Small packing plants still stack cartons by hand at the end of the line. The work is heavy and dull, and a fenced industrial palletizer takes more floor than they have. They need a cobot palletizing workstation with a lift column: a six-axis arm that takes cartons one at a time from the plant's conveyor and stacks them on two pallets, so that one pallet can be changed while the other fills.

The pallets stand on the floor, one on each side. Cartons arrive midway between them, at the end opposite the operator. People walk up to the station while it runs. When power fails, the carton must stay held, the arm must not fall, and a trapped person must be freed by hand. The controls must part from the rest for transport. The room is dry, at 5 to 40 °C.

The maker builds special machines. It has a general machine shop, sheet-metal work, welding and assembly. Its suppliers offer castings, forgings, extrusions, plastic and rubber parts, printing, gears, drives, electronics and coatings.

| Need | Target or limit |
|---|---|
| Yearly volume | 100 |
| Carton | 400 x 300 mm, 200 to 300 mm high, up to 10 kg |
| Pallets | two, 1,200 x 1,000 mm, about 150 mm high |
| Top of the stack | 1,800 mm above the floor, pallet included |
| Rate | 6 cartons a minute |
| Floor plot with both pallets | 3.0 x 2.2 m |
| Mass without pallets | 400 kg at most |
| Supply | 220 V single-phase, 2,500 W at most; air at 6 bar |
| Tool interface | ISO 9409-1-50-4-M6 |
| Floor out of level | up to 5 mm |
| Safety | risk assessment to ISO 10218-2 |

**Design reasoning**

**What the far corner of the pallet asks**

The pallets stand 620 mm apart with a 600 mm deck between them, so their outer edges are 1,310 mm from the column's axis. The hardest carton lies in an outer corner. With the gripper set 155 mm off the last axis, the wrist must still reach 1,023 mm out, measured along the arm.

I choose links of 612 and 572 mm, together 1,184 mm. At 1,023 mm out they leave √(1,184² − 1,023²) = 596 mm above or below the shoulder. The gripper's face hangs 195 mm under the wrist. The wrist must therefore work from 548 mm (a 200 mm carton on the pallet) to 2,295 mm (a 300 mm carton carried over a finished top layer). That span is 1,747 mm against 2 x 596 = 1,192 mm, and the lift must supply the rest.

**A column that is short when it is down**

The lift has 900 mm of stroke, which moves the shoulder from 1,025 to 1,925 mm. With one stage and the same overlap, the lowered shoulder would stand at about 1,550 mm and the gripper could not get below 760 mm in that corner. Two stages would clear the first layer by only about 5 mm. Three stages of 300 mm reach down to 234 mm.

The four sections are extruded 6063, from 180 to 129 mm square. Their walls are 5 mm, and their thick corners take the end screws. The gap between sections is 3.5 mm, too little for rollers, so moulded acetal pads 2.9 mm thick guide them. Shims picked from 0.1 to 1.0 mm take up the extrusions' scatter.

At full lift the first stage's upper and lower pads are 147 mm apart. About 300 Nm from the arm gives 300 / 0.147 = 2,000 N on a face, or about 1 MPa on two lower pads.

**Driving the lift**

Arm, moving stages and carton weigh about 70 kg, or 690 N. I rate the lift at 1,500 N and 100 mm/s. A bought three-stage telescopic screw of 6 mm lead turns all stages together. A belt of 54 to 18 teeth runs the motor at 1,000 rpm.

The output is 150 W, or 1.4 Nm at the motor. At a thread efficiency of about a third that becomes 4.2 Nm, against the motor's 4.5 Nm; the real 690 N ask 1.9 Nm. A ball screw would waste less, but the lift moves only once a layer. The motor's brake must hold 1.43 x 690 / 1,500 = 0.66 Nm without help from friction; its torque is still to be specified.

**Torque, joint by joint**

Stretched level, the carton hangs 612 + 572 + 116 + 155 = 1,455 mm from J2.

- **J2:** the carton asks 10 x 9.81 x 1.455 = 143 Nm. With the arm's own weight I estimate 290 Nm, and 298 Nm in the worst wrist pose. The motor and reducer give 4.2 x 120 x 0.75 = 378 Nm, rated 375.
- **J1:** its axis is vertical, so weight asks no torque. A swing of 90° in 1.8 s with about 40 kg m² asks roughly 78 Nm. It shares J2's module.
- **J3:** an estimated 145 Nm against 140 rated and 200 peak.
- **J4:** an estimated 42 Nm against 40 rated and 56 peak.
- **J5:** about 13 x 9.81 x 0.155 = 20 Nm against 40.
- **J6:** about 13 x 4 x 0.155 = 8 Nm when the arm swings at 4 m/s², against 40.

Three module sizes therefore serve six joints. Strain wave reducers give the ratio in one stage and leave the middle hollow for cables. A planetary gear would add backlash at 1.4 m reach.

For J1 and J2 a complete size 40 reducer would need a housing well over 150 mm in diameter. I buy the bare gear set and place its cup inside a 110 x 135 mm crossed roller bearing, in a gear case of our own.

**Housings and tubes for 100 stations**

The joint housings are sand-cast A356 with machined seats. One to three of each size per station do not pay for die-casting tools. The caps are printed in nylon for the same reason.

The links are drawn 6061 tubes, bonded and dowelled to their end pieces. The upper one, 108 x 3 mm, sees less than 14 MPa at 298 Nm, even where its end is bored. Shafts and flanges are turned.

**Losing power with a carton in the air**

In each joint a sprung pin catches a six-pointed star on the rotor. The star slips between friction linings, so a pin that drops at speed does not stop the arm dead. J2's clutch slips at an estimated 540 Nm, above the drive's 450 Nm peak. At J1 that would ask 540 / 1.3 = 415 N at the wrist to swing the arm off a person. J1 holds no weight, so its clutch has one disc spring instead of three, with a 1.2 mm spacer in place of the others, and slips at 180 Nm. That is 138 N at full reach and 277 N at half. The price is a later stop: from 120°/s, 40 kg m² run on by about 28° instead of 9°. The air valve is open without power, so the vacuum stays while there is air.

**Gripping the carton's top**

The gripper plate is 380 x 230 mm and stays inside the carton's face. Its foam has 27 cups with 286 cm² in all, each behind a 0.7 mm restrictor, so an uncovered cup leaks little. At an estimated 0.17 bar on leaky board they hold 490 N. A normal swing at 4 m/s² and a friction of 0.5 asks 10 x (9.81 + 4 / 0.5) = 180 N. The fastest asks 240 N, and peeling up to 80 N more, together 320 N.

**Base, cabinet and cables**

The deck is 10 mm steel on a welded frame of 80 x 40 mm bar. The frame's feet stand 245 mm from the middle and the cabinet's casters about 200 mm, so the station's weight gives at least 350 x 9.81 x 0.2 = 690 Nm against the arm's 300 Nm. Two floor anchors are added.

The controls sit in a folded steel cabinet on casters. It docks with two screws in upright slots and has one connector for power, signals and air. The lines run through a deck duct and up an energy chain to the arm's foot, then inside the joints from driver board to driver board. Nothing hangs outside the arm as far as the tool flange.

**Assembly and service**

The sections are hung on the screw from the innermost outward, and the column is bolted down with its motor and belt on. Covers, top plate and chain follow. Joints are built on the bench and joined by radial screws under rubber rings, so a single joint can be changed. J1 and J2 look alike and fit each other's place, but J1's clutch slips at 180 Nm and at J2 would let the arm's 290 Nm fall. Each must therefore be marked on the bench, and after a change J2's brake must be tested under full load with the arm propped. A grease gun reaches the lift nuts through holes behind the motor box.

**Check against the brief**

- **Yearly volume:** the processes suit 100 a year; their tooling is not costed.
- **Carton and payload:** met in the joints' peak torque, if the controller keeps upward acceleration when stretched level under 9.81 x (56 / 42 − 1) = 3.3 m/s², J4's limit. J3 and J4 go slightly over their continuous ratings when stretched level, so the controller must not let the arm rest there. Grip on real board is to be tested.
- **Pallets and stack:** met. In the worst corner a 300 mm carton clears a stack of up to 2,025 mm. Changing one pallet while the other fills waits on the safety-rated sensors below.
- **Rate:** to be tested. The arm's moves add up to 5.9 s of the 10 s allowed.
- **Floor plot:** met, 2.62 x 1.89 m of 3.0 x 2.2 m, door shut.
- **Mass:** met as drawn at about 350 of 400 kg, to be weighed; the air tank and the other additions must fit in the remaining 50 kg.
- **Supply:** to be tested. At 90% efficiency both supplies at full load draw (2,000 + 240) / 0.9 = 2,490 W; at 89% it would be 2,517 W, and the drives' power must be capped. The ejector runs from 6 bar.
- **Tool interface:** met: four M6 on a 50 mm circle, 31.5 mm recess, 6 mm pin.
- **Floor:** met, with ±8 mm in the docking and anchor slots against 5 mm.
- **Parting for transport:** met. The cabinet comes off with a cover, one connector and two docking screws.
- **Power failure:** missed. The joints lock, J2's clutch with an estimated 490 Nm after 0.2 mm of wear against 298 Nm, and the carton stays held, but losing the air drops it. Before release, an air tank with check valve and pressure switch must feed the ejector until the carton is set down or lifted off. The line costs 2 bar and the ejector wants 3.2, so the tank may fall from 6 to 5.2 bar, and each minute at 53 l/min asks about 53 / 0.8 = 66 l of it. How long it must last, and where it can stand, is to be worked out. A person can swing the arm aside at J1 with 138 to 277 N, but J2 asks 415 N at the wrist, and more upward against the arm's weight. Before release, the lift therefore needs a hand crank and a hand release for its motor's brake, to raise the arm off a person. The crank asks about 4.2 x 690 / 1,500 = 1.9 Nm at the motor and 17 turns for 100 mm; its way to the shaft and the brake's release are to be worked out. J1's slip and later stop, J2's hold, and the crank, are to be tested.
- **Safety:** missed, as the risk assessment is still to be made. The stop button has a two-channel circuit, but scanners and sensors report only to the controller. Before release, those that watch for people must be chosen from the risk assessment, be safety-rated and slow or stop both arm and lift over two channels, which may cost rate. The model still lacks all these changes due before release: the air tank with its check valve and pressure switch, the lift's hand crank and hand brake release, and the safety-rated scanners and sensors with their two channels.
- **Other weak spots:** the driver boards of J1, J2 and J3 may come near their temperature limit at full rating in a room of 40 °C, which is to be tested, as is a start at 5 °C. Whether the cabinet's fan carries off the supplies' 250 W of loss is to be worked out. Worn guide pads need thicker shims, and that means taking the column apart.

design.py (build123d, millimetres) builds the pieces and their assembly, and ends with product, the parts list, where each made piece names the folder of its shop programs. Its other words: bodies: what moves as one, the first standing still; joins: how the copies of a body hold; joints: a tree, each at 0 in the pose drawn; stops: copies that meet at the end of a range; loops: pins that close a linkage; couples: gears, screws, belts and cables; springs: their two ends; cables: drawn only; order: each copy with the way it comes from, and how far; show: about six seconds of the product at work; beside: lies by the product; carries: the load of its use; yearly: how many are made in a year; spec: the ratings, loads, sizes and flows of such a product; drives: what moves each axis; tools: tool points with their payload. Part 1 of 6:

FILE: design.py
"""Cobot palletizing workstation: a six-axis arm on a telescopic column between two pallets, with its console cabinet."""

import math
from collections import defaultdict, namedtuple
from functools import cache

from build123d import *


# ---------------------------------------------------------------- base
PALLET_L, PALLET_W, PALLET_H, PALLET_X, PALLET_Y = 1200, 1000, 153, 810, -10
DECK_W, DECK_Y0, DECK_Y1, DECK_T, DECK_TOP = 600, -710, 670, 10, 175
BAR_W, BAR_H, STOP_BAR_L = 80, 40, 900
FRAME_TOP = DECK_TOP - DECK_T
FRAME_LOW = FRAME_TOP - BAR_H
RAIL_X, RAIL_Y1 = (DECK_W - BAR_W) / 2, DECK_Y1 - BAR_W
STOP_BAR_Y = DECK_Y1 - BAR_W / 2
TIE_L, TIE_YS = DECK_W - 2 * BAR_W, (DECK_Y0 + BAR_W / 2, -218, 95)
DECK_SCREW_X, DECK_SCREW_PITCH, DECK_SCREW_PAIR = 265, 320, 40
DECK_SCREW_YS = [PALLET_Y + k * DECK_SCREW_PITCH + e * DECK_SCREW_PAIR / 2 for k in range(-2, 3) for e in (-1, 1)]
LEVEL_X, LEVEL_YS = 245, (-692, -90, STOP_BAR_Y)
FOOT_THREAD_Z = 58
LEVEL_RANGE, WASHER_T = 8, 2  # anchors and cabinet are screwed on through slots, once the frame is level
ANCHOR_X, ANCHOR_W, ANCHOR_L, ANCHOR_T, ANCHOR_SCREWS, ANCHOR_BOLT = 170, 80, 80, 6, 40, 48
POST_X, POST_Y, POST_W, POST_D, POST_H, POST_EYE, POST_SCREWS = 218, 635, 55, 70, 105, 60, 46
DUCT_W, DUCT_H, DUCT_Y0, DUCT_BRIM, DUCT_SCREW_X, DUCT_SCREW_YS = 70, 45, -630, 66, 52, (-585, -427, -269)
RISER_D, RISER_Y, SENSOR_WAY_Y = 50, -600, -611
SLIM_W, SLIM_H, SLIM_WALL, SLIM_Y1, SLIM_SCREW_YS, SLIM_WAY_Y, SLIM_LEAD_Y = 50, 30, 3, 535, (200, 470), 160, 505
BRACKET_W, BRACKET_H, BRACKET_FOOT, BRACKET_EYE, BRACKET_T = 56, 80, 35, 56, 3
PALLET_EYE_X = 360  # a sensor under each end of the stop bar looks at the pallet's corner block
SHEET, LEAD_HOLE = 2, 12
BELT_WINDOW = (104, -177, 52)  # width, from y, to y
GUARD_DEPTH, GUARD_BRIM, GUARD_SCREW_X, GUARD_SCREW_YS = 40, 80, 69, (-140, 15)

# ---------------------------------------------------------------- lift column
FOOT_W, FOOT_Y0, FOOT_Y1, FOOT_T, FOOT_CORNER = 260, -238, 108, 20, 18
FOOT_TOP = DECK_TOP + FOOT_T
FOOT_SCREWS = [(x, y) for x in (-110, 110) for y in (-205, 75)]
SECTION_W, SECTION_WALL, SECTION_CORNER, CORNER_WALL = (180, 163, 146, 129), 5, 16, 10.5
STAGE_STROKE, STAGE_OUT = 300, 230  # each of the three stages: its stroke, and how far it stands out
STAGE_PLATE_T, STAGE_PLATE_Z = 10, (226, 244, 262)  # retracted
SECTION_LOW = (FOOT_TOP, *(z + STAGE_PLATE_T for z in STAGE_PLATE_Z))
SECTION_TOP = (727, 763, 799, 835)  # retracted; each step leaves room for a finger under the top plate
PAD_W, PAD_H, PAD_T, PAD_STUD, PAD_STUDS, PAD_IN = 40, 30, 2.9, 6, 18, 22
PAD_EDGE = 39  # from a section's side to a lower pad's middle: two stand on each face, and bear next to the thick corners
SHIM_T = 0.6  # under each pad; picked from 0.1 to 1.0 so that the sections, as extruded, slide without play
SET_PITCH, SET_STUD, SET_END = [w - 80 for w in SECTION_W], 8, 11  # the upper pads' studs show as two dots under each rim
LINE_W, LINE_DEPTH, RIM_HOLE = 2, 0.5, 5  # two lines run down each face, and each corner has a hole in the rim
SERVICE_Z, SERVICE_D = 429, 10  # a grease gun reaches the lift nuts through holes that line up behind the motor box
TOP_T, TOP_HALF, TOP_X0, TOP_CORNER, TOP_BLEND = 20, 103, -165, 20, 20
TOP_LOW = SECTION_TOP[3] + 3 * STAGE_OUT
SCREW_LEAD, SPINDLE_D, SPINDLE_HEAD = 6, (22, 34, 48), (26, 40, 54)  # Tr22, Tr34 and Tr48 x 6 P3 to ISO 2902
NUT_D, NUT_BODY, NUT_CIRCLE, NUT_H, NUT_SEAT = (50, 72, 94), (50, 58, 64), (38, 62, 84), 45, 33
NUT_Z = [SECTION_LOW[1] + k * NUT_H for k in range(3)]  # retracted
JOURNAL, SHAFT_NUT_H, THRUST_D, THRUST_CIRCLE, THRUST_H = 17, 9, 76, 58, STAGE_PLATE_Z[0] - FOOT_TOP
PULLEY_TEETH, BELT_PITCH, BELT_W, PULLEY_W, PULLEY_Z = (54, 18), 5, 25, 30, 143
PULLEY_HUB_D, PULLEY_HUB_H, KEY_Z = 26, 12, 155
LIFT_MOTOR_Y, LIFT_MOTOR_W, LIFT_MOTOR_H, LIFT_SHAFT, LIFT_PILOT, LIFT_HOLES = -157.4, 86, 215, 14, 73, 69.6  # NEMA 34
MOTOR_SLIDE, NUT_SLOT_H = (-1, 4), 12  # the motor slides along y to take the belt and tension it
END_SWITCH_AT = ((60, 231), (14, 520))  # x and z: the lower one stands beside the motor, the upper one between the pads
BOX_HALF, BOX_TOP, BOX_LIP, BOX_SCREW_X = 94, 535, 18, 80
CHAIN_BOX_X0, CHAIN_BOX_X1, CHAIN_BOX_Y1, CHAIN_BOX_TOP, CHAIN_BOX_SCREW_YS = -162, -95, 140, 735, (-160, 30)
CHAIN_X, CHAIN_Y, CHAIN_W, CHAIN_PITCH, CHAIN_CHEEK, CHAIN_PIN = -124, -62, 50, 28, 2.5, 8
CHAIN_RUN, CHAIN_DOWN, CHAIN_UP = 14, 19, 3  # links: always straight, hanging, and rising to the fixed end
CHAIN_LOOP = (30, 80, 125, 160)  # the links between them, in degrees from plumb

# ---------------------------------------------------------------- arm
UPPER_ARM, FOREARM, UPPER_ARM_RISE, FOREARM_FALL = 612, 572, 54, 46
ARM_FOOT_D, ARM_FOOT_H, ARM_FOOT_CIRCLE, ARM_FOOT_LUG = 190, 83, 170, 12
ARM_PIN_DEPTH, PIN_SLOT_W, PIN_SLOT_L = 9, 8.02, 10  # one dowel stands in a hole of the foot, the other in a slot that points at it
GAP, RIM_SLANT, CAP_WALL, BAND_T, BAND_GRIP = 3, 9, 2.5, 2.5, 0.5
GASKET_T, GASKET_SHUT = 2, 1.3  # a cap's gasket, free and under the cap
BEARING_W, SEAL_H, PLATE_T, SPACER_H, BOARD_T, STAR_T, HEAD_T = 7, 4, 3, 12, 1.6, 2.8, 4
WAVE_WASHER_T = 0.7  # as fitted; 1.5 free
SHIELD_SPIGOT, SHIELD_LIP, COVER_T, COVER_NIP, COVER_RIM = 2, 1.2, 1.5, 0.1, 3.5  # the rear bearing is clamped between the shield's lip and a cover
CLUTCH_H, CLUTCH_NOSE, CLUTCH_FLANGE, LINING_T, PRESSURE_T, CLUTCH_FLAT, CLUTCH_SHIM = 12, 2, 1.5, 0.8, 1.2, 0.8, 0.3  # the brake star's slip clutch
TRACK_H, READ_GAP, RING_H, RING_WALL, RING_SCREW_Z, RING_PLAY, TUBE_STEP = 3, 0.4, 9.5, 4, 7, 0.02, 0.5  # encoders
SUPPORT_W, SUPPORT_FLANGE, PLATE_PILOT, HEAD_PIN, HEAD_PIN_L = 4, 0.8, 2, 2, 8  # the cable tube's bearing, and what locates the encoder plate and its heads
TUBE_BOSS, TUBE_PRESS = 5, 0.03  # the cable tube's seat: the boss's wall, and the interference
PILLARS, POSTS, BRAKE_ANGLE, LEAD_ANGLE = 4, 3, 112, -20
BRAKE_STROKE, BRAKE_PIN, SOLENOID_D, SOLENOID_L = 4, 5, 13, 25
LEAD_BUSH_BORE, LEAD_BUSH_D, LEAD_BUSH_L, LEAD_SLOT_H = 5, 6, 5, 10
CASE_SPIGOT, CASE_PASS = 2, 1  # the height of the motor case's spigot, and its barrel's play in a bored shoulder
SPLINE_D, SPLINE_H, SPLINE_STEP_D, SPLINE_STEP_H, GEAR_L, CAM_H = 135, 17, 110, 4, 51, 15  # the large joints' cup-type gear set, to the sizes of CSG-40-2A
FLEX_BOSS_D, FLEX_BOSS_H, FLEX_BORE, FLEX_CIRCLE, FLEX_BOLTS, FLEX_M, FLEX_PILOT, FLEX_ROOM = 64, 4, 32, 50, 8, 10, 1.5, 106  # its flexspline's boss, and the room in which the cup flexes
FLEX_CLAMP_H, FLEX_CLAMP_BORE, FLEX_SCREW_L = 6, 28, 20  # the ring that clamps the boss, and its screws
ROLLER, ROLLER_BORE, ROLLER_D, ROLLER_W, ROLLER_SHOULDERS = "RB11012", 110, 135, 12, (117, 128)  # the crossed roller bearing round the cup
RING_NUT_Z, RING_NUT_H, RING_NUT_NOSE, RING_NUT_PITCH, SPANNER_PIN = 0.5, 5.5, 0.5, 1, 3  # two ring nuts clamp its rings
OUTER_NUT_D, INNER_NUT_D, SPANNER_CIRCLE = 138, 129, 123
HUB_NOSE_D, HUB_ROOM, GEAR_WEB, GEAR_HEAD_ROOM = 70, 118, 4.2, 131


class Module:
    """The sizes of one joint module. Its z runs along the axis from the housing's front to the cap, its x along the branch."""

    def __init__(self, name, **sizes):
        self.name = name
        vars(self).update(sizes)
        self.branch_d = self.d - 3
        self.rebate_d, self.rebate_h = self.d - 2 * BAND_T, self.spigot_h + 2
        self.inside = self.d - 2 * self.wall
        self.rim_z = self.height - self.cap_h
        self.seat_z = self.reducer_z + self.case_flange
        self.shoulder_end = self.seat_z + self.shoulder_h
        self.taper_end = self.shoulder_end + self.taper_h
        self.bearing_z = self.reducer_z - 5.5
        self.nose_z = self.bearing_z - WAVE_WASHER_T - SEAL_H - 1.5
        self.wave_end = self.nose_z - 1
        self.stator_z = self.reducer_z + 3.5
        self.case_end = self.stator_z + self.stator_h + 4
        self.rear_z = self.case_end - SHIELD_SPIGOT
        self.cover_z = self.rear_z + BEARING_W
        self.floor_z = self.cover_z - COVER_NIP
        self.clutch_z = self.cover_z + CLUTCH_NOSE
        self.plate_z = self.clutch_z + CLUTCH_H + TRACK_H + 1
        self.ring_z = self.plate_z + PLATE_T + SUPPORT_FLANGE + 0.4
        self.board_z = self.plate_z + PLATE_T + SPACER_H
        self.tube_end = self.ring_z + RING_H
        self.hub = self.bearing_d - 1
        self.abutment = self.bearing_d + 3.4
        self.pillar_circle = (self.case_d + self.stator_d) / 2
        self.cover_circle = self.clutch_d + 2 * COVER_RIM
        self.lead_r = (self.case_d - LEAD_BUSH_D) / 2
        self.post_circle = self.inside - 13
        self.plate_d = self.inside - 4
        self.head_r = self.encoder_d / 2 + READ_GAP


HAT_UNIT = dict(ratio=100, bolts=12, wave_z=6, seal_z=1, tube_seat=11)  # what the joints with a complete hat-type reducer share
LARGE = Module("Large", d=150, wall=5, front=84, branch=89, height=171, cap_h=19, post_h=8, blend=6, spigot=136, spigot_h=12, radial=12, m=5, radial_l=16,
               reducer=40, reducer_d=142, reducer_z=54, ring_circle=120, output_circle=88, flex_d=102, pocket=112, ring_l=40, output_l=12, shoulder=105,
               ring_m=6, recess_d=SPLINE_D, shoulder_h=12, taper_h=5, ratio=120, bolts=16, wave_z=27, seal_z=-3, tube_seat=14,
               case_flange=5, case_d=108, stator_d=94, stator_h=53, rotor_d=56, rotor_bore=40, bearing="6805", bearing_d=25, bearing_od=37, tube_d=20, tube_wall=1.5, brake_r=42, encoder_d=40,
               seal_d=32, output_seal_d=32, clutch_d=47, sleeve_d=30, disc_t=0.6, discs=3, free_cone=0.9, cone=0.25, shim_d=42, circlip_groove=28.6, circlip_t=1.5,
               leg_gap=60, support="F6704", support_od=27, support_flange=28.5)
MIDDLE = Module("Middle", d=118, wall=4.5, front=63, branch=72, height=133, cap_h=16, post_h=10, blend=4, spigot=104, spigot_h=11, radial=8, m=4, radial_l=12,
                reducer=25, reducer_d=110, reducer_z=34, ring_circle=102, output_d=85, output_circle=77, flex_d=63, pocket=86, ring_l=45, output_l=12, shoulder=93,
                ring_m=4, recess_d=91, shoulder_h=15, taper_h=8, **HAT_UNIT,
                case_flange=5, case_d=88, stator_d=76, stator_h=34, rotor_d=44, rotor_bore=34, bearing="6805", bearing_d=25, bearing_od=37, tube_d=20, tube_wall=1.5, brake_r=33, encoder_d=40,
                seal_d=32, output_seal_d=32, clutch_d=47, sleeve_d=30, disc_t=0.6, discs=2, free_cone=0.9, cone=0.25, shim_d=42, circlip_groove=28.6, circlip_t=1.5,
                leg_gap=48, support="F6704", support_od=27, support_flange=28.5)
SMALL = Module("Small", d=88, wall=4, front=56, branch=57, height=114, cap_h=15, post_h=8, blend=4, spigot=76, spigot_h=10, radial=8, m=3, radial_l=10,
               reducer=17, reducer_d=80, reducer_z=26.5, ring_circle=74, output_d=60, output_circle=54, flex_d=43, pocket=61, ring_l=35, output_l=12, shoulder=66,
               ring_m=3, recess_d=66, shoulder_h=12, taper_h=7, **HAT_UNIT,
               case_flange=4, case_d=62, stator_d=50, stator_h=24, rotor_d=31, rotor_bore=26, bearing="6804", bearing_d=20, bearing_od=32, tube_d=15, tube_wall=1, brake_r=23, encoder_d=30,
               seal_d=28, output_seal_d=27, clutch_d=35, sleeve_d=22, disc_t=0.5, discs=1, free_cone=0.7, cone=0.2, shim_d=30, circlip_groove=21, circlip_t=1.2,
               leg_gap=30, support="F6702", support_od=21, support_flange=23)
MODULES = (LARGE, MIDDLE, SMALL)
SPLINE_END = LARGE.reducer_z - CASE_SPIGOT
SPLINE_Z, FLEX_Z, ROLLER_Z = SPLINE_END - SPLINE_H, SPLINE_END - GEAR_L, RING_NUT_Z + RING_NUT_H
ELBOW_FRONT, ELBOW_DOME, ELBOW_BRANCH, ELBOW_ROOT = 62, 52, 110, 96
UPPER_TUBE_D, UPPER_TUBE_WALL, FORE_TUBE_D, FORE_TUBE_WALL = 108, 3, 85, 2.5
FLARE_H, COLLAR_H, FORE_COLLAR_H, LAP = 22, 8, 4, 28
ELBOW_LAP, BOND_PLAY, LINK_PIN, LINK_PIN_L = 40, 0.15, 4, 6  # a dowel through each bonded lap clocks it
LAP_CUT = 0.8  # the tubes' ends are bored this much over the stock's bore, which strays by 0.5
UPPER_TUBE_L = UPPER_ARM - LARGE.branch - MIDDLE.branch - FLARE_H - COLLAR_H
FORE_TUBE_L = FOREARM - ELBOW_BRANCH - SMALL.branch - FORE_COLLAR_H
TOOL_FLANGE_H, ISO_D, ISO_CIRCLE, ISO_PILOT = 33, 63, 50, 31.5  # ISO 9409-1-50-4-M6
TOOL_FLOOR, ISO_RECESS, AIR_PORT, TOOL_SOCKET_Z, TOOL_SOCKET_STUD, TOOL_SOCKET_NOSE, TOOL_PLUG_L, TOOL_PLUG_DROP = 16, 6, 14, 13.5, 7, 9, 19, 16  # the flange is closed, and has a coupling each for air and signals
EJECTOR_D, EJECTOR_H, STEM_D, STEM_END, CLIP_EYE = 22, 44, 6, 7, 4.5
ADAPTER_H, ADAPTER_BORE, ADAPTER_WINDOW, EJECTOR_STUD = 62, 22, 18, 5.5
ADAPTER_HOLLOW, PADDLE_POCKET_H = 38, 11
PADDLE_T, PADDLE_L, DISC_D, DISC_CIRCLE, SPARE_CIRCLE = 15, 155, 140, 60, 116
GRIPPER_W, GRIPPER_L, GRIPPER_T, GRIPPER_EYE, EYE_D, SWITCH_Y = 230, 380, 10, (-79, 140), 14, 148
FOAM_IN, FOAM_T, CUP_W, CUP_L, CUP_R, CUP_WEB, SUCTION_T, SUCTION_HOLE, CHANNEL_W, CHANNEL_H = 28, 15, 36, 30, 5, 6, 1, 0.7, 6, 4
CHAMBER_H, CHAMBER_R = 8, 9  # vacuum chambers under the gripper plate

# ---------------------------------------------------------------- cabinet
CABINET_W, CABINET_D, CABINET_LOW, CABINET_TOP, DESK_FLAT, DESK_SLOPE, DESK_LIP = 530, 380, 85, 1305, 68, 22, 34
CABINET_BACK = DECK_Y0
CABINET_FRONT = CABINET_BACK - CABINET_D
DESK_FRONT_Z = CABINET_TOP - (CABINET_D - DESK_FLAT) * math.tan(math.radians(DESK_SLOPE))
RETURN_W, FLOOR_T = 22, 3
DOOR_DEPTH, DOOR_GAP, DOOR_LOW, DOOR_TOP = 15, 7, 86, 1172
DOOR_FACE = CABINET_FRONT - DOOR_GAP - DOOR_DEPTH
PIVOT_X, PIVOT_Y, PIVOT_D, PIVOT_L, EAR_ROOT = 254, DOOR_FACE + 8, 5, 12, 45
SEAL_X, SEAL_W, SEAL_T, SEAL_FREE, SEAL_Z0, SEAL_Z1 = PIVOT_X, 10, DOOR_GAP + DOOR_DEPTH - SHEET, 28, 100, 1160
LOCK_X, LOCK_Z = -220, 623
RECESS = ((314, 1075), (256, 918), (100, 820), (0, 768))  # widths, each from that height down
RECESS_DEPTH, PENDANT_TOP, PENDANT_T = 42, 1030, 44
POCKET_Y0, POCKET_Y1, POCKET_Z0, POCKET_Z1, POCKET_DEPTH = -1060, -818, 115, 390, 105
FAN_Y, FAN_Z, FAN_W, FAN_HOLES, GRILLE_W = -969, 518, 92, 82.5, 102
GROMMET_Y, GROMMET_Z = -775, 626
SCREEN_W, SCREEN_H, SCREEN_T, SCREEN_AT, SCREEN_RIM = 275, 175, 10, 212, 16  # measured down the desk from its crest
STOP_AT, TOWER_X, TOWER_D, TOWER_H, PANEL_HOLE = 52, 222, 60, 160, 22.5
NOTCH_W, NOTCH_REACH, LOCK_FLATS = 3.2, 24.1, 20.1  # against turning: the main switch's key notch to EN 60947-5-1, and the flats of a quarter-turn lock's cut-out
TOWER_BASE_H, TOWER_COLLAR_H, TOWER_CAP_H, TOWER_RIBS = 42, 14, 10, 20
TOP_ROW_Y = CABINET_BACK - DESK_FLAT / 2
CASTER_X, CASTER_YS, CASTER_WHEEL = 220, (-1058, -748), 56
LOW_COVER_W, LOW_COVER_D, LOW_COVER_Z0, LOW_COVER_Z1 = 170, 140, 370, 555
SCANNER_X, SCANNER_Z, HOOD_W, HOOD_D, HOOD_H = 215, 438, 70, 76, 84
DOCK_X, DOCK_Z = 150, FRAME_LOW + BAR_H / 2
SENSOR_WAY_Z = 110
COVER_BRIM, COVER_SCREW_X, COVER_SCREW_ZS, RISER_LAP = 20, 97, (395, 530), 12
CONNECTOR_Z, CONNECTOR_CUT, CONNECTOR_HOLES, SOCKET_DEPTH, HOOD_DEPTH, HOOD_ENTRY = 490, (35, 82), (32, 103), 29, 83, 59  # heavy-duty connector, size 16B
INLET_Y, MAIN_SWITCH_Z, MAINS_Z, AIR_Z, VENT_ZS = -900, 900, 200, 280, range(1000, 1101, 14)  # on the left wall
PANEL_W, PANEL_Z0, PANEL_Z1, PANEL_STAND, PANEL_STUDS = 460, 570, 1190, 20, [(x, z) for x in (-210, 210) for z in (590, 1170)]
EARTH_STUD, DOOR_EARTH_STUD, TOOTHED_T = (-150, 520), (130, 800), 0.7
PANEL_FACE = CABINET_BACK - SHEET - PANEL_STAND - SHEET
DIN_L, DIN_ZS = 400, (1110, 625)  # top-hat rail 35 x 7.5 to EN 60715

# ================================================================ features that many pieces share
UP, DOWN = (0, 0, 1), (0, 0, -1)
FROM_BOTTOM = (Align.CENTER, Align.CENTER, Align.MIN)
PITCH = {2: 0.4, 3: 0.5, 4: 0.7, 5: 0.8, 6: 1, 8: 1.25, 10: 1.5, 12: 1.75, 16: 2, 20: 2.5}
CLEAR = {2: 2.4, 3: 3.4, 4: 4.5, 5: 5.5, 6: 6.6, 8: 9, 10: 11, 12: 13.5, 16: 17.5, 20: 22}
CAP_HEAD = {2: 3.8, 3: 5.5, 4: 7, 5: 8.5, 6: 10, 8: 13, 10: 16, 12: 18, 16: 24, 20: 30}
HEX_KEY = {2: 1.5, 3: 2.5, 4: 3, 5: 4, 6: 5, 8: 6, 10: 8, 12: 10, 16: 14, 20: 17}
COUNTERBORE = {5: 10, 6: 11, 8: 15}
EDGE_BREAK = 0.3  # cut edges that a hand meets are broken by this much
SUNK = 0.3  # a countersunk head lies this far under the face
SLIP, PILOT_PLAY, PRESS = 0.04, 0.1, 0.045  # play of a seat, play of a wide pilot, and interference of a ground hub in a reamed bore
SPIGOT_PLAY, BEARING_FIT = 0.02, 0.01  # play of the spigot that centres a motor in its reducer, and interference of a ground seat in a bearing

# A hole: where it starts, its way in, its size, and "plain", "tap" or "ream". sink: across the countersink; head: a counterbore's size and depth
Bore = namedtuple("Bore", "at along d depth kind through sink head pitch", defaults=("plain", True, 0, None, None))


def polar(r, degrees, z=0):
    return (r * math.cos(math.radians(degrees)), r * math.sin(math.radians(degrees)), z)


def circle_of(count, d, z=0, start=0):
    return [polar(d / 2, start + k * 360 / count, z) for k in range(count)]


def square_of(side):
    return [(x * side / 2, y * side / 2) for x in (-1, 1) for y in (-1, 1)]


def frame(origin, z=UP, x=None):
    return Location(Plane(origin=origin, x_dir=x, z_dir=z))


def way(place, direction=UP):
    return Plane(place).from_local_coords(direction) - place.position


def tapped(at, along, m, depth, through=False, pitch=None):
    return Bore(at, along, m, depth, "tap", through, pitch=pitch or PITCH[m])


def clearance(at, along, m, depth, sunk=False, head=0):
    return Bore(at, along, CLEAR[m], depth, sink=2.24 * m + 2 * SUNK if sunk else 0, head=(COUNTERBORE[m], head) if head else None)


def moved(bores, place):
    return [b._replace(at=tuple(Plane(place).from_local_coords(b.at)), along=tuple(way(place, b.along))) for b in bores]


def chamfered(rows):
    """Rows of (diameter, z) or (diameter, z, chamfer) as plain corners."""
    corners = []
    for k, row in enumerate(rows):
        here = Vector(row[0] / 2, row[1])
        sides = [Vector(n[0] / 2, n[1]) - here for n in (rows[k - 1], rows[(k + 1) % len(rows)])]
        corners += [here + side.normalized() * row[2] for side in sides] if len(row) > 2 else [here]
    return [(2 * c.X, c.Y) for c in corners]


def half_section(rows):
    return Face(Wire.make_polygon([(d / 2, 0, z) for d, z in chamfered(rows)]))


def turned(rows, at=Location(), mode=Mode.ADD):
    """Feature: a body of revolution about z."""
    add(Solid.revolve(half_section(rows), 360, Axis.Z).moved(at), mode=mode)


def ring(bore, d, z0, z1, at=Location(), mode=Mode.ADD):
    turned([(bore, z0), (d, z0), (d, z1), (bore, z1)], at, mode)


def block(x0, x1, y0, y1, z0, z1, mode=Mode.ADD):
    add(Solid.make_box(x1 - x0, y1 - y0, z1 - z0, Plane((x0, y0, z0))), mode=mode)


def drill(bores, core=True):
    """Feature: holes. A blind thread is drilled three pitches deeper at its core size."""
    cutters = []
    for b in bores:
        mouth = [(b.head[0], -0.5), (b.head[0], b.head[1]), (b.d, b.head[1])] if b.head else [(b.sink + 1, -0.5), (b.d, (b.sink - b.d) / 2)] if b.sink else [(b.d, -0.5)]
        end = [(b.d, b.depth + 0.5 * b.through)]
        if b.kind == "tap" and not b.through and core:
            end += [(b.d - b.pitch, b.depth), (b.d - b.pitch, b.depth + 3 * b.pitch)]
        cutters.append(Solid.revolve(half_section([(0, -0.5), *mouth, *end, (0, end[-1][1])]), 360, Axis.Z).moved(frame(b.at, b.along)))
    add(cutters, mode=Mode.SUBTRACT)


def cut_corners(x0, x1, y0, y1, c):
    """A rectangle with its corners cut at 45 degrees."""
    return [(x0 + c, y0), (x1 - c, y0), (x1, y0 + c), (x1, y1 - c), (x1 - c, y1), (x0 + c, y1), (x0, y1 - c), (x0, y0 + c)]


def prism(points, height, plane=Plane.XY, mode=Mode.ADD):
    add(Solid.extrude(Face(Wire.make_polygon([plane.from_local_coords(p) for p in points])), plane.z_dir * height), mode=mode)


def rectangle(x0, x1, y0, y1):
    return [(x0, y0), (x1, y0), (x1, y1), (x0, y1)]


def flange(plane, a, b, length, t=SHEET, angle=90, outline=None):
    """Feature: a flange on the edge a to b of a sheet that lies on plane, left of that edge; a positive angle folds up, at a radius of one thickness.
    Returns the flange's own plane, in which x runs from b to a and y away from the bend."""
    a, b = plane.from_local_coords(a), plane.from_local_coords(b)
    along, up = (a - b).normalized(), plane.z_dir
    axis = Axis(b + up * (2 * t if angle > 0 else -t), along if angle > 0 else -along)
    add(Solid.revolve(Face(Wire.make_polygon([a, b, b + up * t, a + up * t])), abs(angle), axis))
    folded = Plane(origin=axis.position + (b - axis.position).rotate(axis, abs(angle)), x_dir=along, z_dir=up.rotate(axis, abs(angle)))
    prism(outline or rectangle(0, (a - b).length, 0, length), t, folded)
    return folded


def tray(plane, x0, x1, y0, y1, depth, t=SHEET):
    """Feature: a sheet with four walls, by its outer sizes; the corners are relieved and the walls stand 0.3 apart."""
    corners = rectangle(x0 + 2 * t, x1 - 2 * t, y0 + 2 * t, y1 - 2 * t)
    prism(corners, t, plane)
    for a, b in zip(corners, corners[1:] + corners[:1]):
        span, wing, high = math.dist(a, b), t - 0.2, depth - 2 * t
        flange(plane, a, b, high, t, outline=[(0, 0), (span, 0), (span, t), (span + wing, t), (span + wing, high), (-wing, high), (-wing, t), (0, t)])


def hat(plane, half, y0, y1, depth, brim):
    """Feature: a top-hat channel along y, by its outer sizes."""
    edge = half - 2 * SHEET
    prism(rectangle(-edge, edge, y0, y1), SHEET, plane)
    for a, b in (((edge, y0), (edge, y1)), ((-edge, y1), (-edge, y0))):
        wall = flange(plane, a, b, depth - 4 * SHEET)
        flange(wall, (y1 - y0, depth - 4 * SHEET), (0, depth - 4 * SHEET), brim - half - SHEET, angle=-90)


# ================================================================ standard parts
def hexagon(across, z0, z1, mode=Mode.ADD):
    prism([p[:2] for p in circle_of(6, across / math.cos(math.pi / 6))], z1 - z0, Plane.XY.offset(z0), mode)


@cache
def make_screw(standard, m, length):
    tip = [(0, -length), (m, -length, min(0.12 * m, 0.6))]
    head, top, key = {
        "ISO4762": ([(m, 0), (CAP_HEAD[m], 0), (CAP_HEAD[m], m, m / 10)], m, HEX_KEY[m]),
        "ISO7380": ([(m, 0), (min(1.9 * m, m + 4.5), 0), (min(1.9 * m, m + 4.5), 0.08 * m), (1.6 * m, 0.3 * m), (0.8 * m, 0.55 * m)], 0.55 * m, 0.6 * m),
        "ISO10642": ([(m, -0.62 * m), (2.24 * m, 0)], 0, 0.6 * m),
        "ISO4026": ([(m, 0)], 0, 0.5 * m),
    }[standard]
    with BuildPart() as screw:
        turned([*tip, *head, (0, top)])
        hexagon(key, top - 0.4 * m, top, Mode.SUBTRACT)
    return screw.part


@cache
def make_nut(m, across, height):
    with BuildPart() as nut:
        hexagon(across, 0, height)
        ring(0, m, 0, height, mode=Mode.SUBTRACT)
    return nut.part


@cache
def make_ring(bore, d, height):
    with BuildPart() as part:
        ring(bore, d, 0, height)
    return part.part


@cache
def make_dowel(d, length):
    with BuildPart() as dowel:
        turned([(0, 0), (d, 0, d / 10), (d, length, d / 10), (0, length)])
    return dowel.part


@cache
def make_grooved_pin():
    """The grooves raise ridges at the end z = 0; the other end is the pivot."""
    with BuildPart() as pin:
        turned([(0, 0), (PIVOT_D + 0.08, 0), (PIVOT_D + 0.08, FLOOR_T), (PIVOT_D, FLOOR_T + 1), (PIVOT_D, PIVOT_L, 0.5), (0, PIVOT_L)])
    return pin.part


@cache
def make_shaft_nut():
    with BuildPart() as nut:
        ring(JOURNAL, 28, 0, SHAFT_NUT_H)
        with PolarLocations(14, 4):
            Box(4, 4, SHAFT_NUT_H, align=FROM_BOTTOM, mode=Mode.SUBTRACT)
    return nut.part


@cache
def make_bearing_ring(bore, d, width, outer):
    """The row of balls is drawn as a ridge of the outer ring."""
    race = bore + 0.32 * (d - bore) + 0.1 * outer
    back, ridge = d if outer else bore, min(1.5, (d - bore) / 8)
    with BuildPart() as part:
        turned([(back, 0), (race, 0), (race, width / 2 - 1), (race - ridge, width / 2), (race, width / 2 + 1), (race, width), (back, width)])
    return part.part


@cache
def make_shaft_seal(shaft, d):
    """Its lip leans toward z = 0, where the grease is; lip and rim are drawn as made."""
    with BuildPart() as seal:
        turned([(d - 2, 0), (d + 0.1, 0, 0.3), (d + 0.1, SEAL_H), (shaft + 2, SEAL_H), (shaft - 0.3, 1), (shaft + 1.5, 0.6), (shaft + 3.5, SEAL_H - 1), (d - 2, SEAL_H - 1)])
    return seal.part


@cache
def make_clip(groove, d, thickness, mouth):
    """Circlip or E-clip, open toward +x"""
    with BuildPart() as clip:
        ring(groove, d, 0, thickness)
        block(0, d, *both(mouth / 2), 0, thickness, Mode.SUBTRACT)
    return clip.part


@cache
def make_gland():
    with BuildPart() as gland:
        turned([(0, -8), (16, -8), (16, 0), (15.2, 0), (15.2, 5.5), (21.3, 5.5), (21.3, 19), (15.2, 25), (0, 25)])
        hexagon(19, 0, 3.5)
        ring(0, 10, -8, 25, mode=Mode.SUBTRACT)
    return gland.part


@cache
def make_spacer(m, across, height, stud):
    """Hexagon spacer with a stud below and a thread above; without a stud it is tapped through."""
    with BuildPart() as spacer:
        hexagon(across, 0, height)
        if stud:
            ring(0, m, -stud, 0)
        ring(0, m, height - 6.5 if stud else 0, height, mode=Mode.SUBTRACT)
    return spacer.part


@cache
def make_barrel(*steps):
    """A round bought part, by its steps of (diameter, from z, to z)."""
    with BuildPart() as part:
        for d, z0, z1 in steps:
            ring(0, d, z0, z1)
    return part.part


# ================================================================ base
def both(x):
    return (-x, x)


def post_screws(x):
    return [(x, POST_Y + y) for y in both(POST_SCREWS / 2)]


BRACKET_SCREWS = [(x, 23, BRACKET_T) for x in both(15)]
CARTON_BRACKET = Pos(0, SLIM_Y1, DECK_TOP)
PALLET_BRACKETS = [Pos(x, STOP_BAR_Y, FRAME_LOW) * Rot(180, 0, 0) for x in both(PALLET_EYE_X)]


def level_slots(plane, xs, t):
    """Feature: upright slots for M10 at the frame's height, in a sheet that lies on plane."""
    with BuildSketch(plane) as slots:
        with Locations([(x, DOCK_Z) for x in xs]):
            SlotCenterToCenter(2 * LEVEL_RANGE, CLEAR[10], rotation=90)
    extrude(slots.sketch, t, mode=Mode.SUBTRACT)


def deck_holes():
    """Laser-cut holes: (x, y, diameter)."""
    return [*((x, y, CLEAR[20]) for x in both(DECK_SCREW_X) for y in DECK_SCREW_YS), *((x, y, CLEAR[12]) for x, y in FOOT_SCREWS),
            *((x, POST_Y, 12) for x in both(POST_X)), (0, SLIM_WAY_Y, 16), (0, SENSOR_WAY_Y, 20)]


def deck_bores():
    top = lambda x, y: (x, y, DECK_T)
    return [*(tapped(top(x, y), DOWN, 16, DECK_T, True) for x in both(DUCT_SCREW_X) for y in DUCT_SCREW_YS),
            *(tapped(top(x, y), DOWN, 5, DECK_T, True) for x in both(GUARD_SCREW_X) for y in GUARD_SCREW_YS),
            *(tapped(top(x, SLIM_Y1 + y), DOWN, 5, DECK_T, True) for x, y, _ in BRACKET_SCREWS),
            *(clearance(top(0, y), DOWN, 5, DECK_T) for y in SLIM_SCREW_YS),
            *(clearance((*p, 0), UP, 6, DECK_T, sunk=True) for x in both(POST_X) for p in post_screws(x))]


@cache
def make_deck():
    width, y0, y1 = BELT_WINDOW
    with BuildPart() as deck:
        with BuildSketch():
            with Locations((0, (DECK_Y0 + DECK_Y1) / 2)):
                RectangleRounded(DECK_W, DECK_Y1 - DECK_Y0, 5)
            with Locations((0, (y0 + y1) / 2)):
                RectangleRounded(width, y1 - y0, 20, mode=Mode.SUBTRACT)
            for x, y, d in deck_holes():
                with Locations((x, y)):
                    Circle(d / 2, mode=Mode.SUBTRACT)
        extrude(amount=DECK_T)
        drill(deck_bores())
    return deck.part


def rail_bores(side):
    return [*(tapped((side * (DECK_SCREW_X - RAIL_X), y, BAR_H), DOWN, 20, BAR_H, True) for y in DECK_SCREW_YS if y < RAIL_Y1),
            *(tapped((side * (LEVEL_X - RAIL_X), y, BAR_H), DOWN, 16, BAR_H, True) for y in LEVEL_YS if y < RAIL_Y1)]


@cache
def make_rail():
    """Tapped right through, so that the left one is the right one turned over."""
    with BuildPart() as rail:
        block(*both(BAR_W / 2), DECK_Y0, RAIL_Y1, 0, BAR_H)
        drill(rail_bores(1))
    return rail.part


def stop_bar_bores():
    top = lambda x, y: (x, y - STOP_BAR_Y, BAR_H)
    return [*(tapped(top(x, y), DOWN, 20, BAR_H, True) for x in both(DECK_SCREW_X) for y in DECK_SCREW_YS if y > RAIL_Y1),
            *(tapped(top(x, STOP_BAR_Y), DOWN, 16, BAR_H, True) for x in both(LEVEL_X)),
            *(Bore(top(x, POST_Y), DOWN, 12, BAR_H) for x in both(POST_X)),
            *(tapped((x + e, -y, 0), UP, 5, 12) for x in both(PALLET_EYE_X) for e, y, _ in BRACKET_SCREWS),
            *(tapped((x + e, BAR_W / 2, BAR_H / 2), (0, -1, 0), 10, 18) for x in both(ANCHOR_X) for e in both(ANCHOR_SCREWS / 2))]


@cache
def make_stop_bar():
    with BuildPart() as bar:
        block(*both(STOP_BAR_L / 2), *both(BAR_W / 2), 0, BAR_H)
        drill(stop_bar_bores())
    return bar.part


def tie_bores(k):
    if k == 0:
        return [tapped((x, -BAR_W / 2, BAR_H / 2), (0, 1, 0), 10, 22) for x in both(DOCK_X)]
    return [tapped((x, y - TIE_YS[k], BAR_H), DOWN, 12, BAR_H, True) for x, y in FOOT_SCREWS if abs(y - TIE_YS[k]) < BAR_W / 2]


@cache
def make_tie(k):
    """Cross member: 0 takes the cabinet, 1 and 2 carry the column."""
    with BuildPart() as tie:
        block(*both(TIE_L / 2), *both(BAR_W / 2), 0, BAR_H)
        drill(tie_bores(k))
    return tie.part


@cache
def make_levelling_foot():
    with BuildPart() as foot:
        turned([(0, 0), (60, 0), (60, 10, 2), (30, 22), (16, 22), (16, FRAME_LOW + 30), (0, FRAME_LOW + 30)])
        turned([(16, 26), (56, 26, 2), (56, 44, 2), (16, 44)])  # hand wheel
        hexagon(24, 44, FOOT_THREAD_Z)
    return foot.part


@cache
def make_anchor_bracket():
    t, half = ANCHOR_T, ANCHOR_W / 2
    with BuildPart() as bracket:
        prism(rectangle(-half, half, 2 * t, ANCHOR_L), t)
        flange(Plane.XY, (-half, 2 * t), (half, 2 * t), FRAME_TOP - 2 * t, t)
        level_slots(Plane.XZ.offset(-t), both(ANCHOR_SCREWS / 2), t)
        drill([clearance((0, ANCHOR_BOLT, t), DOWN, 16, t)])
    return bracket.part


def post_bores():
    return [tapped((0, -POST_D / 2, POST_EYE), (0, 1, 0), 18, 30, pitch=1), Bore((0, 0, 0), UP, 12, POST_EYE + 4, through=False), Bore((0, POST_D / 2, POST_EYE), (0, -1, 0), 12, POST_D / 2 + 4),
            *(tapped((0, y, 0), UP, 6, 14) for y in both(POST_SCREWS / 2))]


@cache
def make_sensor_post():
    with BuildPart() as post:
        Box(POST_W, POST_D, POST_H, align=FROM_BOTTOM)
        drill(post_bores())
    return post.part


DUCT_Y1 = FOOT_Y0 - SHEET - 1


@cache
def make_deck_duct():
    top = Plane(origin=(0, 0, DUCT_H), x_dir=(-1, 0, 0), z_dir=DOWN)
    with BuildPart() as duct:
        hat(top, DUCT_W / 2, DUCT_Y0, DUCT_Y1, DUCT_H, DUCT_BRIM + 6)
        block(*both(DUCT_W / 2 - 12), *(RISER_Y + e for e in both(RISER_D / 2 - 4)), DUCT_H - SHEET, DUCT_H, Mode.SUBTRACT)
        drill([clearance((x, y, SHEET), DOWN, 16, SHEET) for x in both(DUCT_SCREW_X) for y in DUCT_SCREW_YS])
    return duct.part


RISER_W, RISER_L = DUCT_W - 10, LOW_COVER_Z0 + RISER_LAP - DECK_TOP - DUCT_H


@cache
def make_riser():
    with BuildPart() as riser:
        with BuildSketch():
            RectangleRounded(RISER_W, RISER_D, 2 * SHEET)
            RectangleRounded(RISER_W - 2 * SHEET, RISER_D - 2 * SHEET, SHEET, mode=Mode.SUBTRACT)
        extrude(amount=RISER_L)
    return riser.part


def slim_duct_bores():
    return [*(tapped((0, y, 0), UP, 5, SLIM_WALL, True) for y in SLIM_SCREW_YS), Bore((0, SLIM_WAY_Y, 0), UP, 16, SLIM_WALL), Bore((0, SLIM_LEAD_Y, SLIM_H), DOWN, LEAD_HOLE, SLIM_WALL)]


@cache
def make_slim_duct():
    with BuildPart() as duct:
        with BuildSketch(Plane(origin=(0, FOOT_Y1 + 1, SLIM_H / 2), x_dir=(1, 0, 0), z_dir=(0, 1, 0))):
            RectangleRounded(SLIM_W, SLIM_H, 2 * SLIM_WALL)
            RectangleRounded(SLIM_W - 2 * SLIM_WALL, SLIM_H - 2 * SLIM_WALL, SLIM_WALL, mode=Mode.SUBTRACT)
        extrude(amount=SLIM_Y1 - FOOT_Y1 - 1)
        drill(slim_duct_bores())
    return duct.part


@cache
def make_sensor_bracket():
    t, half = BRACKET_T, BRACKET_W / 2
    with BuildPart() as bracket:
        prism(rectangle(-half, half, 2 * t, BRACKET_FOOT), t)
        flange(Plane.XY, (-half, 2 * t), (half, 2 * t), BRACKET_H - 2 * t, t)
        drill([Bore((0, t, BRACKET_EYE), (0, -1, 0), 18.5, t), *(clearance(p, DOWN, 5, t) for p in BRACKET_SCREWS)])
    return bracket.part


@cache
def make_belt_guard():
    width, y0, y1 = BELT_WINDOW
    with BuildPart() as guard:
        hat(Plane.XY.offset(-GUARD_DEPTH), width / 2 + SHEET, y0, y1, GUARD_DEPTH, GUARD_BRIM)
        drill([clearance((x, y, 0), DOWN, 5, SHEET) for x in both(GUARD_SCREW_X) for y in GUARD_SCREW_YS])
    return guard.part

@cache
def make_pallet():
    board, runner, blocks = 20, 100, ((-600, -435), (-48, 48), (435, 600))
    slats = [(-600, -505), (-490, -390), (-355, -255), (-203, -103), (-50, 50), (103, 203), (255, 355), (390, 490), (505, 600)]
    with BuildPart() as pallet:
        for y0, y1 in slats:
            block(*both(PALLET_W / 2), y0, y1, PALLET_H - board, PALLET_H)
        for x in (-(PALLET_W - runner) / 2, 0, (PALLET_W - runner) / 2):
            block(x - runner / 2, x + runner / 2, *both(PALLET_L / 2), PALLET_H - 2 * board, PALLET_H - board)
            block(x - runner / 2, x + runner / 2, *both(PALLET_L / 2), 0, board + 5)
            for y0, y1 in blocks:
                block(x - runner / 2, x + runner / 2, y0, y1, board, PALLET_H - 2 * board)
        for y0, y1 in (slats[0], slats[-1]):
            block(*both(PALLET_W / 2), y0, y1, PALLET_H - 2 * board, PALLET_H - board)
    return pallet.part


# ================================================================ lift column
def section_outline(k, inner=False):
    half = SECTION_W[k] / 2 - SECTION_WALL * inner
    return cut_corners(-half, half, -half, half, SECTION_CORNER + inner * (CORNER_WALL * math.sqrt(2) - 2 * SECTION_WALL))


def section_skin(k):
    """The outline with its lines."""
    half = SECTION_W[k] / 2
    lines = [(x + e, depth - half) for x in both(SET_PITCH[k] / 2) for e, depth in ((-LINE_W / 2, 0), (0, LINE_DEPTH), (LINE_W / 2, 0))]
    face = [(SECTION_CORNER - half, -half), *lines, (half - SECTION_CORNER, -half)]
    return [(round(p.X, 3), round(p.Y, 3)) for a in range(0, 360, 90) for p in (Vector(q).rotate(Axis.Z, a) for q in face)]


def corner_screws(k, pairs):
    """The screws in the thick corners of a section: one or two in each."""
    r = (SECTION_W[k] - SECTION_CORNER) / math.sqrt(2) - CORNER_WALL / 2
    return [tuple(Vector(r, e).rotate(Axis.Z, a))[:2] for a in range(45, 360, 90) for e in (both(7) if pairs else (0,))]


def section_length(k):
    return SECTION_TOP[k] - SECTION_LOW[k]


def pad_places(k, upper):
    """A pad's z runs along its studs, from the wall's face into the wall."""
    z, r = (section_length(k) - PAD_IN, SECTION_W[k] / 2 - SECTION_WALL) if upper else (PAD_IN, SECTION_W[k] / 2)
    across = (0,) if upper else both(SECTION_W[k] / 2 - PAD_EDGE)
    return [frame(polar(r, a, z), polar(1 if upper else -1, a), polar(1, a + 90)) * Pos(x, 0) for a in range(0, 360, 90) for x in across]


LIP_SCREWS = [(x, BOX_TOP + BOX_LIP / 2 + 1) for x in both(55)]


def service_holes(k):
    """For each nut within this section, the hole that stands at the service height when that nut's nipple does."""
    strokes = [(SERVICE_Z - NUT_Z[n] - PAD_IN) / (n + 1) for n in range(max(k - 1, 0), 3)]
    return [Bore((0, -SECTION_W[k] / 2, z - SECTION_LOW[k]), (0, 1, 0), SERVICE_D, SECTION_WALL) for z in sorted({SERVICE_Z - k * stroke for stroke in strokes})]


def section_bores(k):
    studs = [Bore((x, 0, 0), UP, PAD_STUD, SECTION_WALL) for x in both(PAD_STUDS / 2)]
    bores = [*service_holes(k), *(tapped((*p, 0), UP, 6, 20) for p in corner_screws(k, k == 0))]
    if k > 0:
        bores += [b for at in pad_places(k, False) for b in moved(studs, at)]
    if k < 3:
        bores += [b for at in pad_places(k, True) for b in moved([Bore((x, 0, SECTION_WALL), DOWN, SET_STUD, SECTION_WALL) for x in both(SET_PITCH[k] / 2)], at)]
        bores += [Bore((*p, section_length(k)), DOWN, RIM_HOLE, 12, through=False) for p in corner_screws(k, False)]
    if k == 0:
        bores += [tapped((x, -SECTION_W[0] / 2, z - FOOT_TOP), (0, 1, 0), 8, SECTION_WALL, True, 1) for x, z in END_SWITCH_AT]
        bores += [tapped((x, -SECTION_W[0] / 2, z - FOOT_TOP), (0, 1, 0), 4, SECTION_WALL, True) for x, z in LIP_SCREWS]
    return bores + [tapped((*p, section_length(k)), DOWN, 6, 20) for p in corner_screws(k, True) if k == 3]


@cache
def make_section(k):
    with BuildPart() as section:
        prism(section_skin(k), section_length(k))
        prism(section_outline(k, True), section_length(k), mode=Mode.SUBTRACT)
        drill(section_bores(k))
    return section.part


# A pad: its width, and its studs' pitch and size. Each lies on its wall with its whole back; the grease gun passes between two lower ones
Pad = namedtuple("Pad", "width pitch stud")
LOWER_PAD, UPPER_PADS = Pad(PAD_W, PAD_STUDS, PAD_STUD), [Pad(pitch + 2 * SET_END, pitch, SET_STUD) for pitch in SET_PITCH[:3]]


def pad_outline(p):
    with BuildSketch() as outline:
        RectangleRounded(p.width, PAD_H, 4)
    return outline.sketch


@cache
def make_pad(p):
    """Its studs are pressed into the wall and take the drag; its ramps lead the next section over it."""
    reach = SHIM_T + SECTION_WALL
    with BuildPart() as pad:
        extrude(pad_outline(p), -PAD_T, taper=2)
        for y in both(PAD_H / 2):
            prism([(y, -PAD_T), (0.8 * y, -PAD_T), (y, 1 - PAD_T)], p.width, Plane.YZ.offset(-p.width / 2), Mode.SUBTRACT)
        for x in both(p.pitch / 2):
            turned([(0, 0), (p.stud + 0.1, 0), (p.stud + 0.1, reach - 0.6, 0.5), (0, reach - 0.6)], Pos(x, 0))
            turned([(0, 0), (p.stud / 2 - 0.2, 0), (p.stud / 2, reach), (0, reach)], Pos(x, 0), Mode.SUBTRACT)
    return pad.part


@cache
def make_pad_shim(p):
    with BuildPart() as shim:
        extrude(pad_outline(p), SHIM_T)
        drill([Bore((x, 0, 0), UP, p.stud + 0.4, SHIM_T) for x in both(p.pitch / 2)])
    return shim.part


STAGE_HOLE = (24, NUT_D[0] + 2, NUT_D[1] + 2)
RISER_H = [NUT_Z[k] - SECTION_LOW[k + 1] for k in range(3)]


def stage_plate_bores(k):
    return [*(clearance(p, UP, 5, STAGE_PLATE_T, sunk=k == 0) for p in circle_of(4, NUT_CIRCLE[k])), *(clearance((*p, 0), UP, 6, STAGE_PLATE_T) for p in corner_screws(k + 1, False))]


@cache
def make_stage_plate(k):
    with BuildPart() as plate:
        prism(section_outline(k + 1), STAGE_PLATE_T)
        ring(0, STAGE_HOLE[k], 0, STAGE_PLATE_T, mode=Mode.SUBTRACT)
        drill(stage_plate_bores(k))
    return plate.part


def nut_riser_profile(k):
    return [(STAGE_HOLE[k], 0, 0.5), (NUT_D[k], 0, 0.5), (NUT_D[k], RISER_H[k], 0.5), (STAGE_HOLE[k], RISER_H[k], 0.5)]


def nut_riser_bores(k):
    return [clearance(p, DOWN, 5, RISER_H[k]) for p in circle_of(4, NUT_CIRCLE[k], RISER_H[k])]


@cache
def make_nut_riser(k):
    with BuildPart() as riser:
        turned(nut_riser_profile(k))
        drill(nut_riser_bores(k))
    return riser.part


def lift_nut_bores(k):
    return [tapped(p, UP, 5, 12) for p in circle_of(4, NUT_CIRCLE[k])]


@cache
def make_lift_nut(k):
    """Nut of the telescopic screw, with a flush grease nipple and an unloaded safety nut in its body; the first two carry the next spindle on a thrust bearing."""
    with BuildPart() as nut:
        height = NUT_H if k < 2 else NUT_SEAT
        ring(SPINDLE_D[k] + 0.1, NUT_D[k], 0, 14)
        ring(SPINDLE_D[k] + 0.1, NUT_BODY[k], 0, height)
        if k < 2:
            ring(0, SPINDLE_D[k + 1] + 0.1, NUT_SEAT, NUT_H, mode=Mode.SUBTRACT)
            ring(0, SPINDLE_D[k + 1] + 6.1, NUT_SEAT, NUT_SEAT + 6.1, mode=Mode.SUBTRACT)
        drill(lift_nut_bores(k), core=False)
        drill([Bore((0, -NUT_BODY[k] / 2, PAD_IN), (0, 1, 0), 2, (NUT_BODY[k] - SPINDLE_D[k]) / 2, sink=6)])
    return nut.part


KEY_W, KEY_L = 5, 16


def keyway(d, z0, z1, outward):
    """Feature: a keyway to DIN 6885, 3 deep in the shaft or 2.3 in the hub."""
    block(*((0, d / 2 + 2.3) if outward else (d / 2 - 3, d / 2)), *both(KEY_W / 2), z0, z1, Mode.SUBTRACT)


@cache
def make_key():
    with BuildPart() as key:
        block(-3, 2, *both(KEY_W / 2), 0, KEY_L)
    return key.part


@cache
def make_spindle(k):
    """Spindle of the telescopic screw, at its retracted height. Its splined head drives the next spindle and ends the stroke."""
    d, head_z = SPINDLE_D[k], NUT_Z[k] + NUT_SEAT + STAGE_STROKE
    head = [(d, head_z), (SPINDLE_HEAD[k], head_z), (SPINDLE_HEAD[k], head_z + 20)]
    with BuildPart() as spindle:
        if k == 0:
            shoulder = STAGE_PLATE_Z[0] - 1
            turned([(0, PULLEY_Z - 11), (JOURNAL, PULLEY_Z - 11, 0.5), (JOURNAL, shoulder), (d, shoulder), *head, (0, head_z + 20)])
            keyway(JOURNAL, KEY_Z, KEY_Z + KEY_L, False)
        else:
            foot, bore = NUT_Z[k - 1] + NUT_SEAT, SPINDLE_HEAD[k - 1] + 0.1
            turned([(bore, foot), (d + 6, foot), (d + 6, foot + 6), (d, foot + 6), *head, (bore, head_z + 20)])
    return spindle.part


THRUST_PROFILE = [(40, 0, 0.5), (THRUST_D, 0, 1), (THRUST_D, THRUST_H, 1), (40, THRUST_H, 0.5), (40, THRUST_H - 13), (35, THRUST_H - 13), (35, 12), (40, 12)]
THRUST_BORES = [tapped(p, UP, 6, 14) for p in circle_of(4, THRUST_CIRCLE, start=45)]


@cache
def make_thrust_housing():
    with BuildPart() as housing:
        turned(THRUST_PROFILE)
        drill(THRUST_BORES)
    return housing.part


def pulley_d(k):
    """Outside of an HTD 5M pulley."""
    return PULLEY_TEETH[k] * BELT_PITCH / math.pi - 1.14


@cache
def make_pulley(k):
    bore, rim = (JOURNAL, LIFT_SHAFT)[k], (PULLEY_W - BELT_W) / 2 - 1
    with BuildPart() as pulley:
        ring(bore, pulley_d(k), 0, PULLEY_W)
        if k:
            ring(bore, pulley_d(k) + 6, 0, rim)
            ring(bore, pulley_d(k) + 6, PULLEY_W - rim, PULLEY_W)
            ring(bore, PULLEY_HUB_D, PULLEY_W, PULLEY_W + PULLEY_HUB_H)
            drill([PULLEY_SET_SCREW])
        keyway(bore, 0, PULLEY_W + PULLEY_HUB_H, True)
    return pulley.part


PULLEY_SET_SCREW = tapped((-PULLEY_HUB_D / 2, 0, PULLEY_W + PULLEY_HUB_H / 2), (1, 0, 0), 4, (PULLEY_HUB_D - LIFT_SHAFT) / 2, True)


@cache
def make_belt():
    with BuildPart() as belt:
        for back, mode in ((2, Mode.ADD), (0, Mode.SUBTRACT)):
            with BuildSketch() as loop:
                tangent_hull((0, 0), pulley_d(0) / 2 + back, (0, LIFT_MOTOR_Y), pulley_d(1) / 2 + back)
            extrude(loop.sketch, BELT_W, mode=mode)
    return belt.part


def tangent_hull(a, ra, b, rb):
    """Sketch: two circles and the band between their tangents."""
    a, b = Vector(a), Vector(b)
    lean = math.degrees(math.acos((ra - rb) / (b - a).length))
    left, right = ((b - a).normalized().rotate(Axis.Z, e * lean) for e in (1, -1))
    out = (b - a).normalized()
    add(Face(Wire([Edge.make_line(a + right * ra, b + right * rb), Edge.make_three_point_arc(b + right * rb, b + out * rb, b + left * rb),
                   Edge.make_line(b + left * rb, a + left * ra), Edge.make_three_point_arc(a + left * ra, a - out * ra, a + right * ra)])))


@cache
def make_lift_motor():
    """Servo motor with its brake and encoder, shaft down."""
    with BuildPart() as motor:
        prism(cut_corners(*both(LIFT_MOTOR_W / 2), *both(LIFT_MOTOR_W / 2), 3), 10)
        prism(cut_corners(*both(LIFT_MOTOR_W / 2), *both(LIFT_MOTOR_W / 2), 24), LIFT_MOTOR_H - 60)
        ring(0, 78, 0, LIFT_MOTOR_H)
        ring(0, LIFT_PILOT - SLIP, -2, 0)
        ring(0, LIFT_SHAFT + 0.1, -2, 60, mode=Mode.SUBTRACT)
        ring(0, 30.1, 20, 60, mode=Mode.SUBTRACT)
        drill([clearance((*p, 10), DOWN, 6, 10) for p in square_of(LIFT_HOLES)])
    return motor.part


@cache
def make_lift_motor_shaft():
    low = KEY_Z - 2 - FOOT_TOP
    with BuildPart() as shaft:
        turned([(0, low), (LIFT_SHAFT, low, 0.5), (LIFT_SHAFT, 20.05), (30, 20.05), (30, 59.95), (0, 59.95)])
        keyway(LIFT_SHAFT, low + 2, low + 2 + KEY_L, False)
    return shaft.part


CHAIN_BOX_SCREW_X = (CHAIN_BOX_X1 - FOOT_W / 2) / 2 - 5


def column_foot_bores():
    top = lambda x, y: (x, y, FOOT_T)
    return [*(clearance(top(*p), DOWN, 12, FOOT_T, sunk=True) for p in FOOT_SCREWS),
            *(tapped(top(CHAIN_BOX_SCREW_X, y), DOWN, 6, FOOT_T, True) for y in CHAIN_BOX_SCREW_YS),
            *(clearance((*p, 0), UP, 6, FOOT_T, head=7) for p in corner_screws(0, True)),
            *(clearance(b.at, UP, 6, FOOT_T, head=7) for b in THRUST_BORES),
            *(tapped((x, FOOT_Y0, FOOT_T / 2), (0, 1, 0), 5, 10) for x in both(BOX_SCREW_X))]


FOOT_OUTLINE = cut_corners(*both(FOOT_W / 2), FOOT_Y0, FOOT_Y1, FOOT_CORNER)
MOTOR_SCREWS = [(x, LIFT_MOTOR_Y + y) for x, y in square_of(LIFT_HOLES)]
SLIDE_L, SLIDE_MIDDLE = MOTOR_SLIDE[1] - MOTOR_SLIDE[0], sum(MOTOR_SLIDE) / 2
MOTOR_SLOTS = [(x, y + SLIDE_MIDDLE) for x, y in MOTOR_SCREWS]
NUT_SLOT, SCREW_SLOT = (10.2, SLIDE_L + 13, 4.2), (7, SLIDE_L + 7, 3.2)  # width, length and corner; the first keeps an M6 nut from turning


def column_foot_outline():
    with BuildSketch() as outline:
        Polygon(*FOOT_OUTLINE, align=None)
        Circle(18, mode=Mode.SUBTRACT)
        with Locations((0, LIFT_MOTOR_Y + SLIDE_MIDDLE)):
            SlotCenterToCenter(SLIDE_L, LIFT_PILOT + 1, rotation=90, mode=Mode.SUBTRACT)
    return outline.sketch


@cache
def make_column_foot():
    with BuildPart() as foot:
        extrude(column_foot_outline(), FOOT_T)
        for slot, depth in ((NUT_SLOT, NUT_SLOT_H), (SCREW_SLOT, FOOT_T)):
            with BuildSketch():
                with Locations(MOTOR_SLOTS):
                    RectangleRounded(*slot)
            extrude(amount=depth, mode=Mode.SUBTRACT)
        drill(column_foot_bores())
    return foot.part


TOP_OUTLINE = cut_corners(TOP_X0, TOP_HALF, *both(TOP_HALF), TOP_CORNER)
ARM_BOLTS, ARM_PINS = circle_of(4, ARM_FOOT_CIRCLE), circle_of(2, ARM_FOOT_CIRCLE, start=110)
CHAIN_SCREWS = [(CHAIN_X + x, CHAIN_Y + CHAIN_PITCH / 2 + 13) for x in both(15)]


def top_plate_bores():
    top = lambda p: (p[0], p[1], TOP_T)
    return [*(clearance(top(p), DOWN, 6, TOP_T, head=7) for p in corner_screws(3, True)), *(tapped(top(p), DOWN, 8, TOP_T, True) for p in ARM_BOLTS),
            *(Bore(top(p), DOWN, 8, 12, "ream", False) for p in ARM_PINS), *(tapped(top(p), DOWN, 5, TOP_T, True) for p in CHAIN_SCREWS), Bore(top((CHAIN_X, CHAIN_Y)), DOWN, 24, TOP_T)]
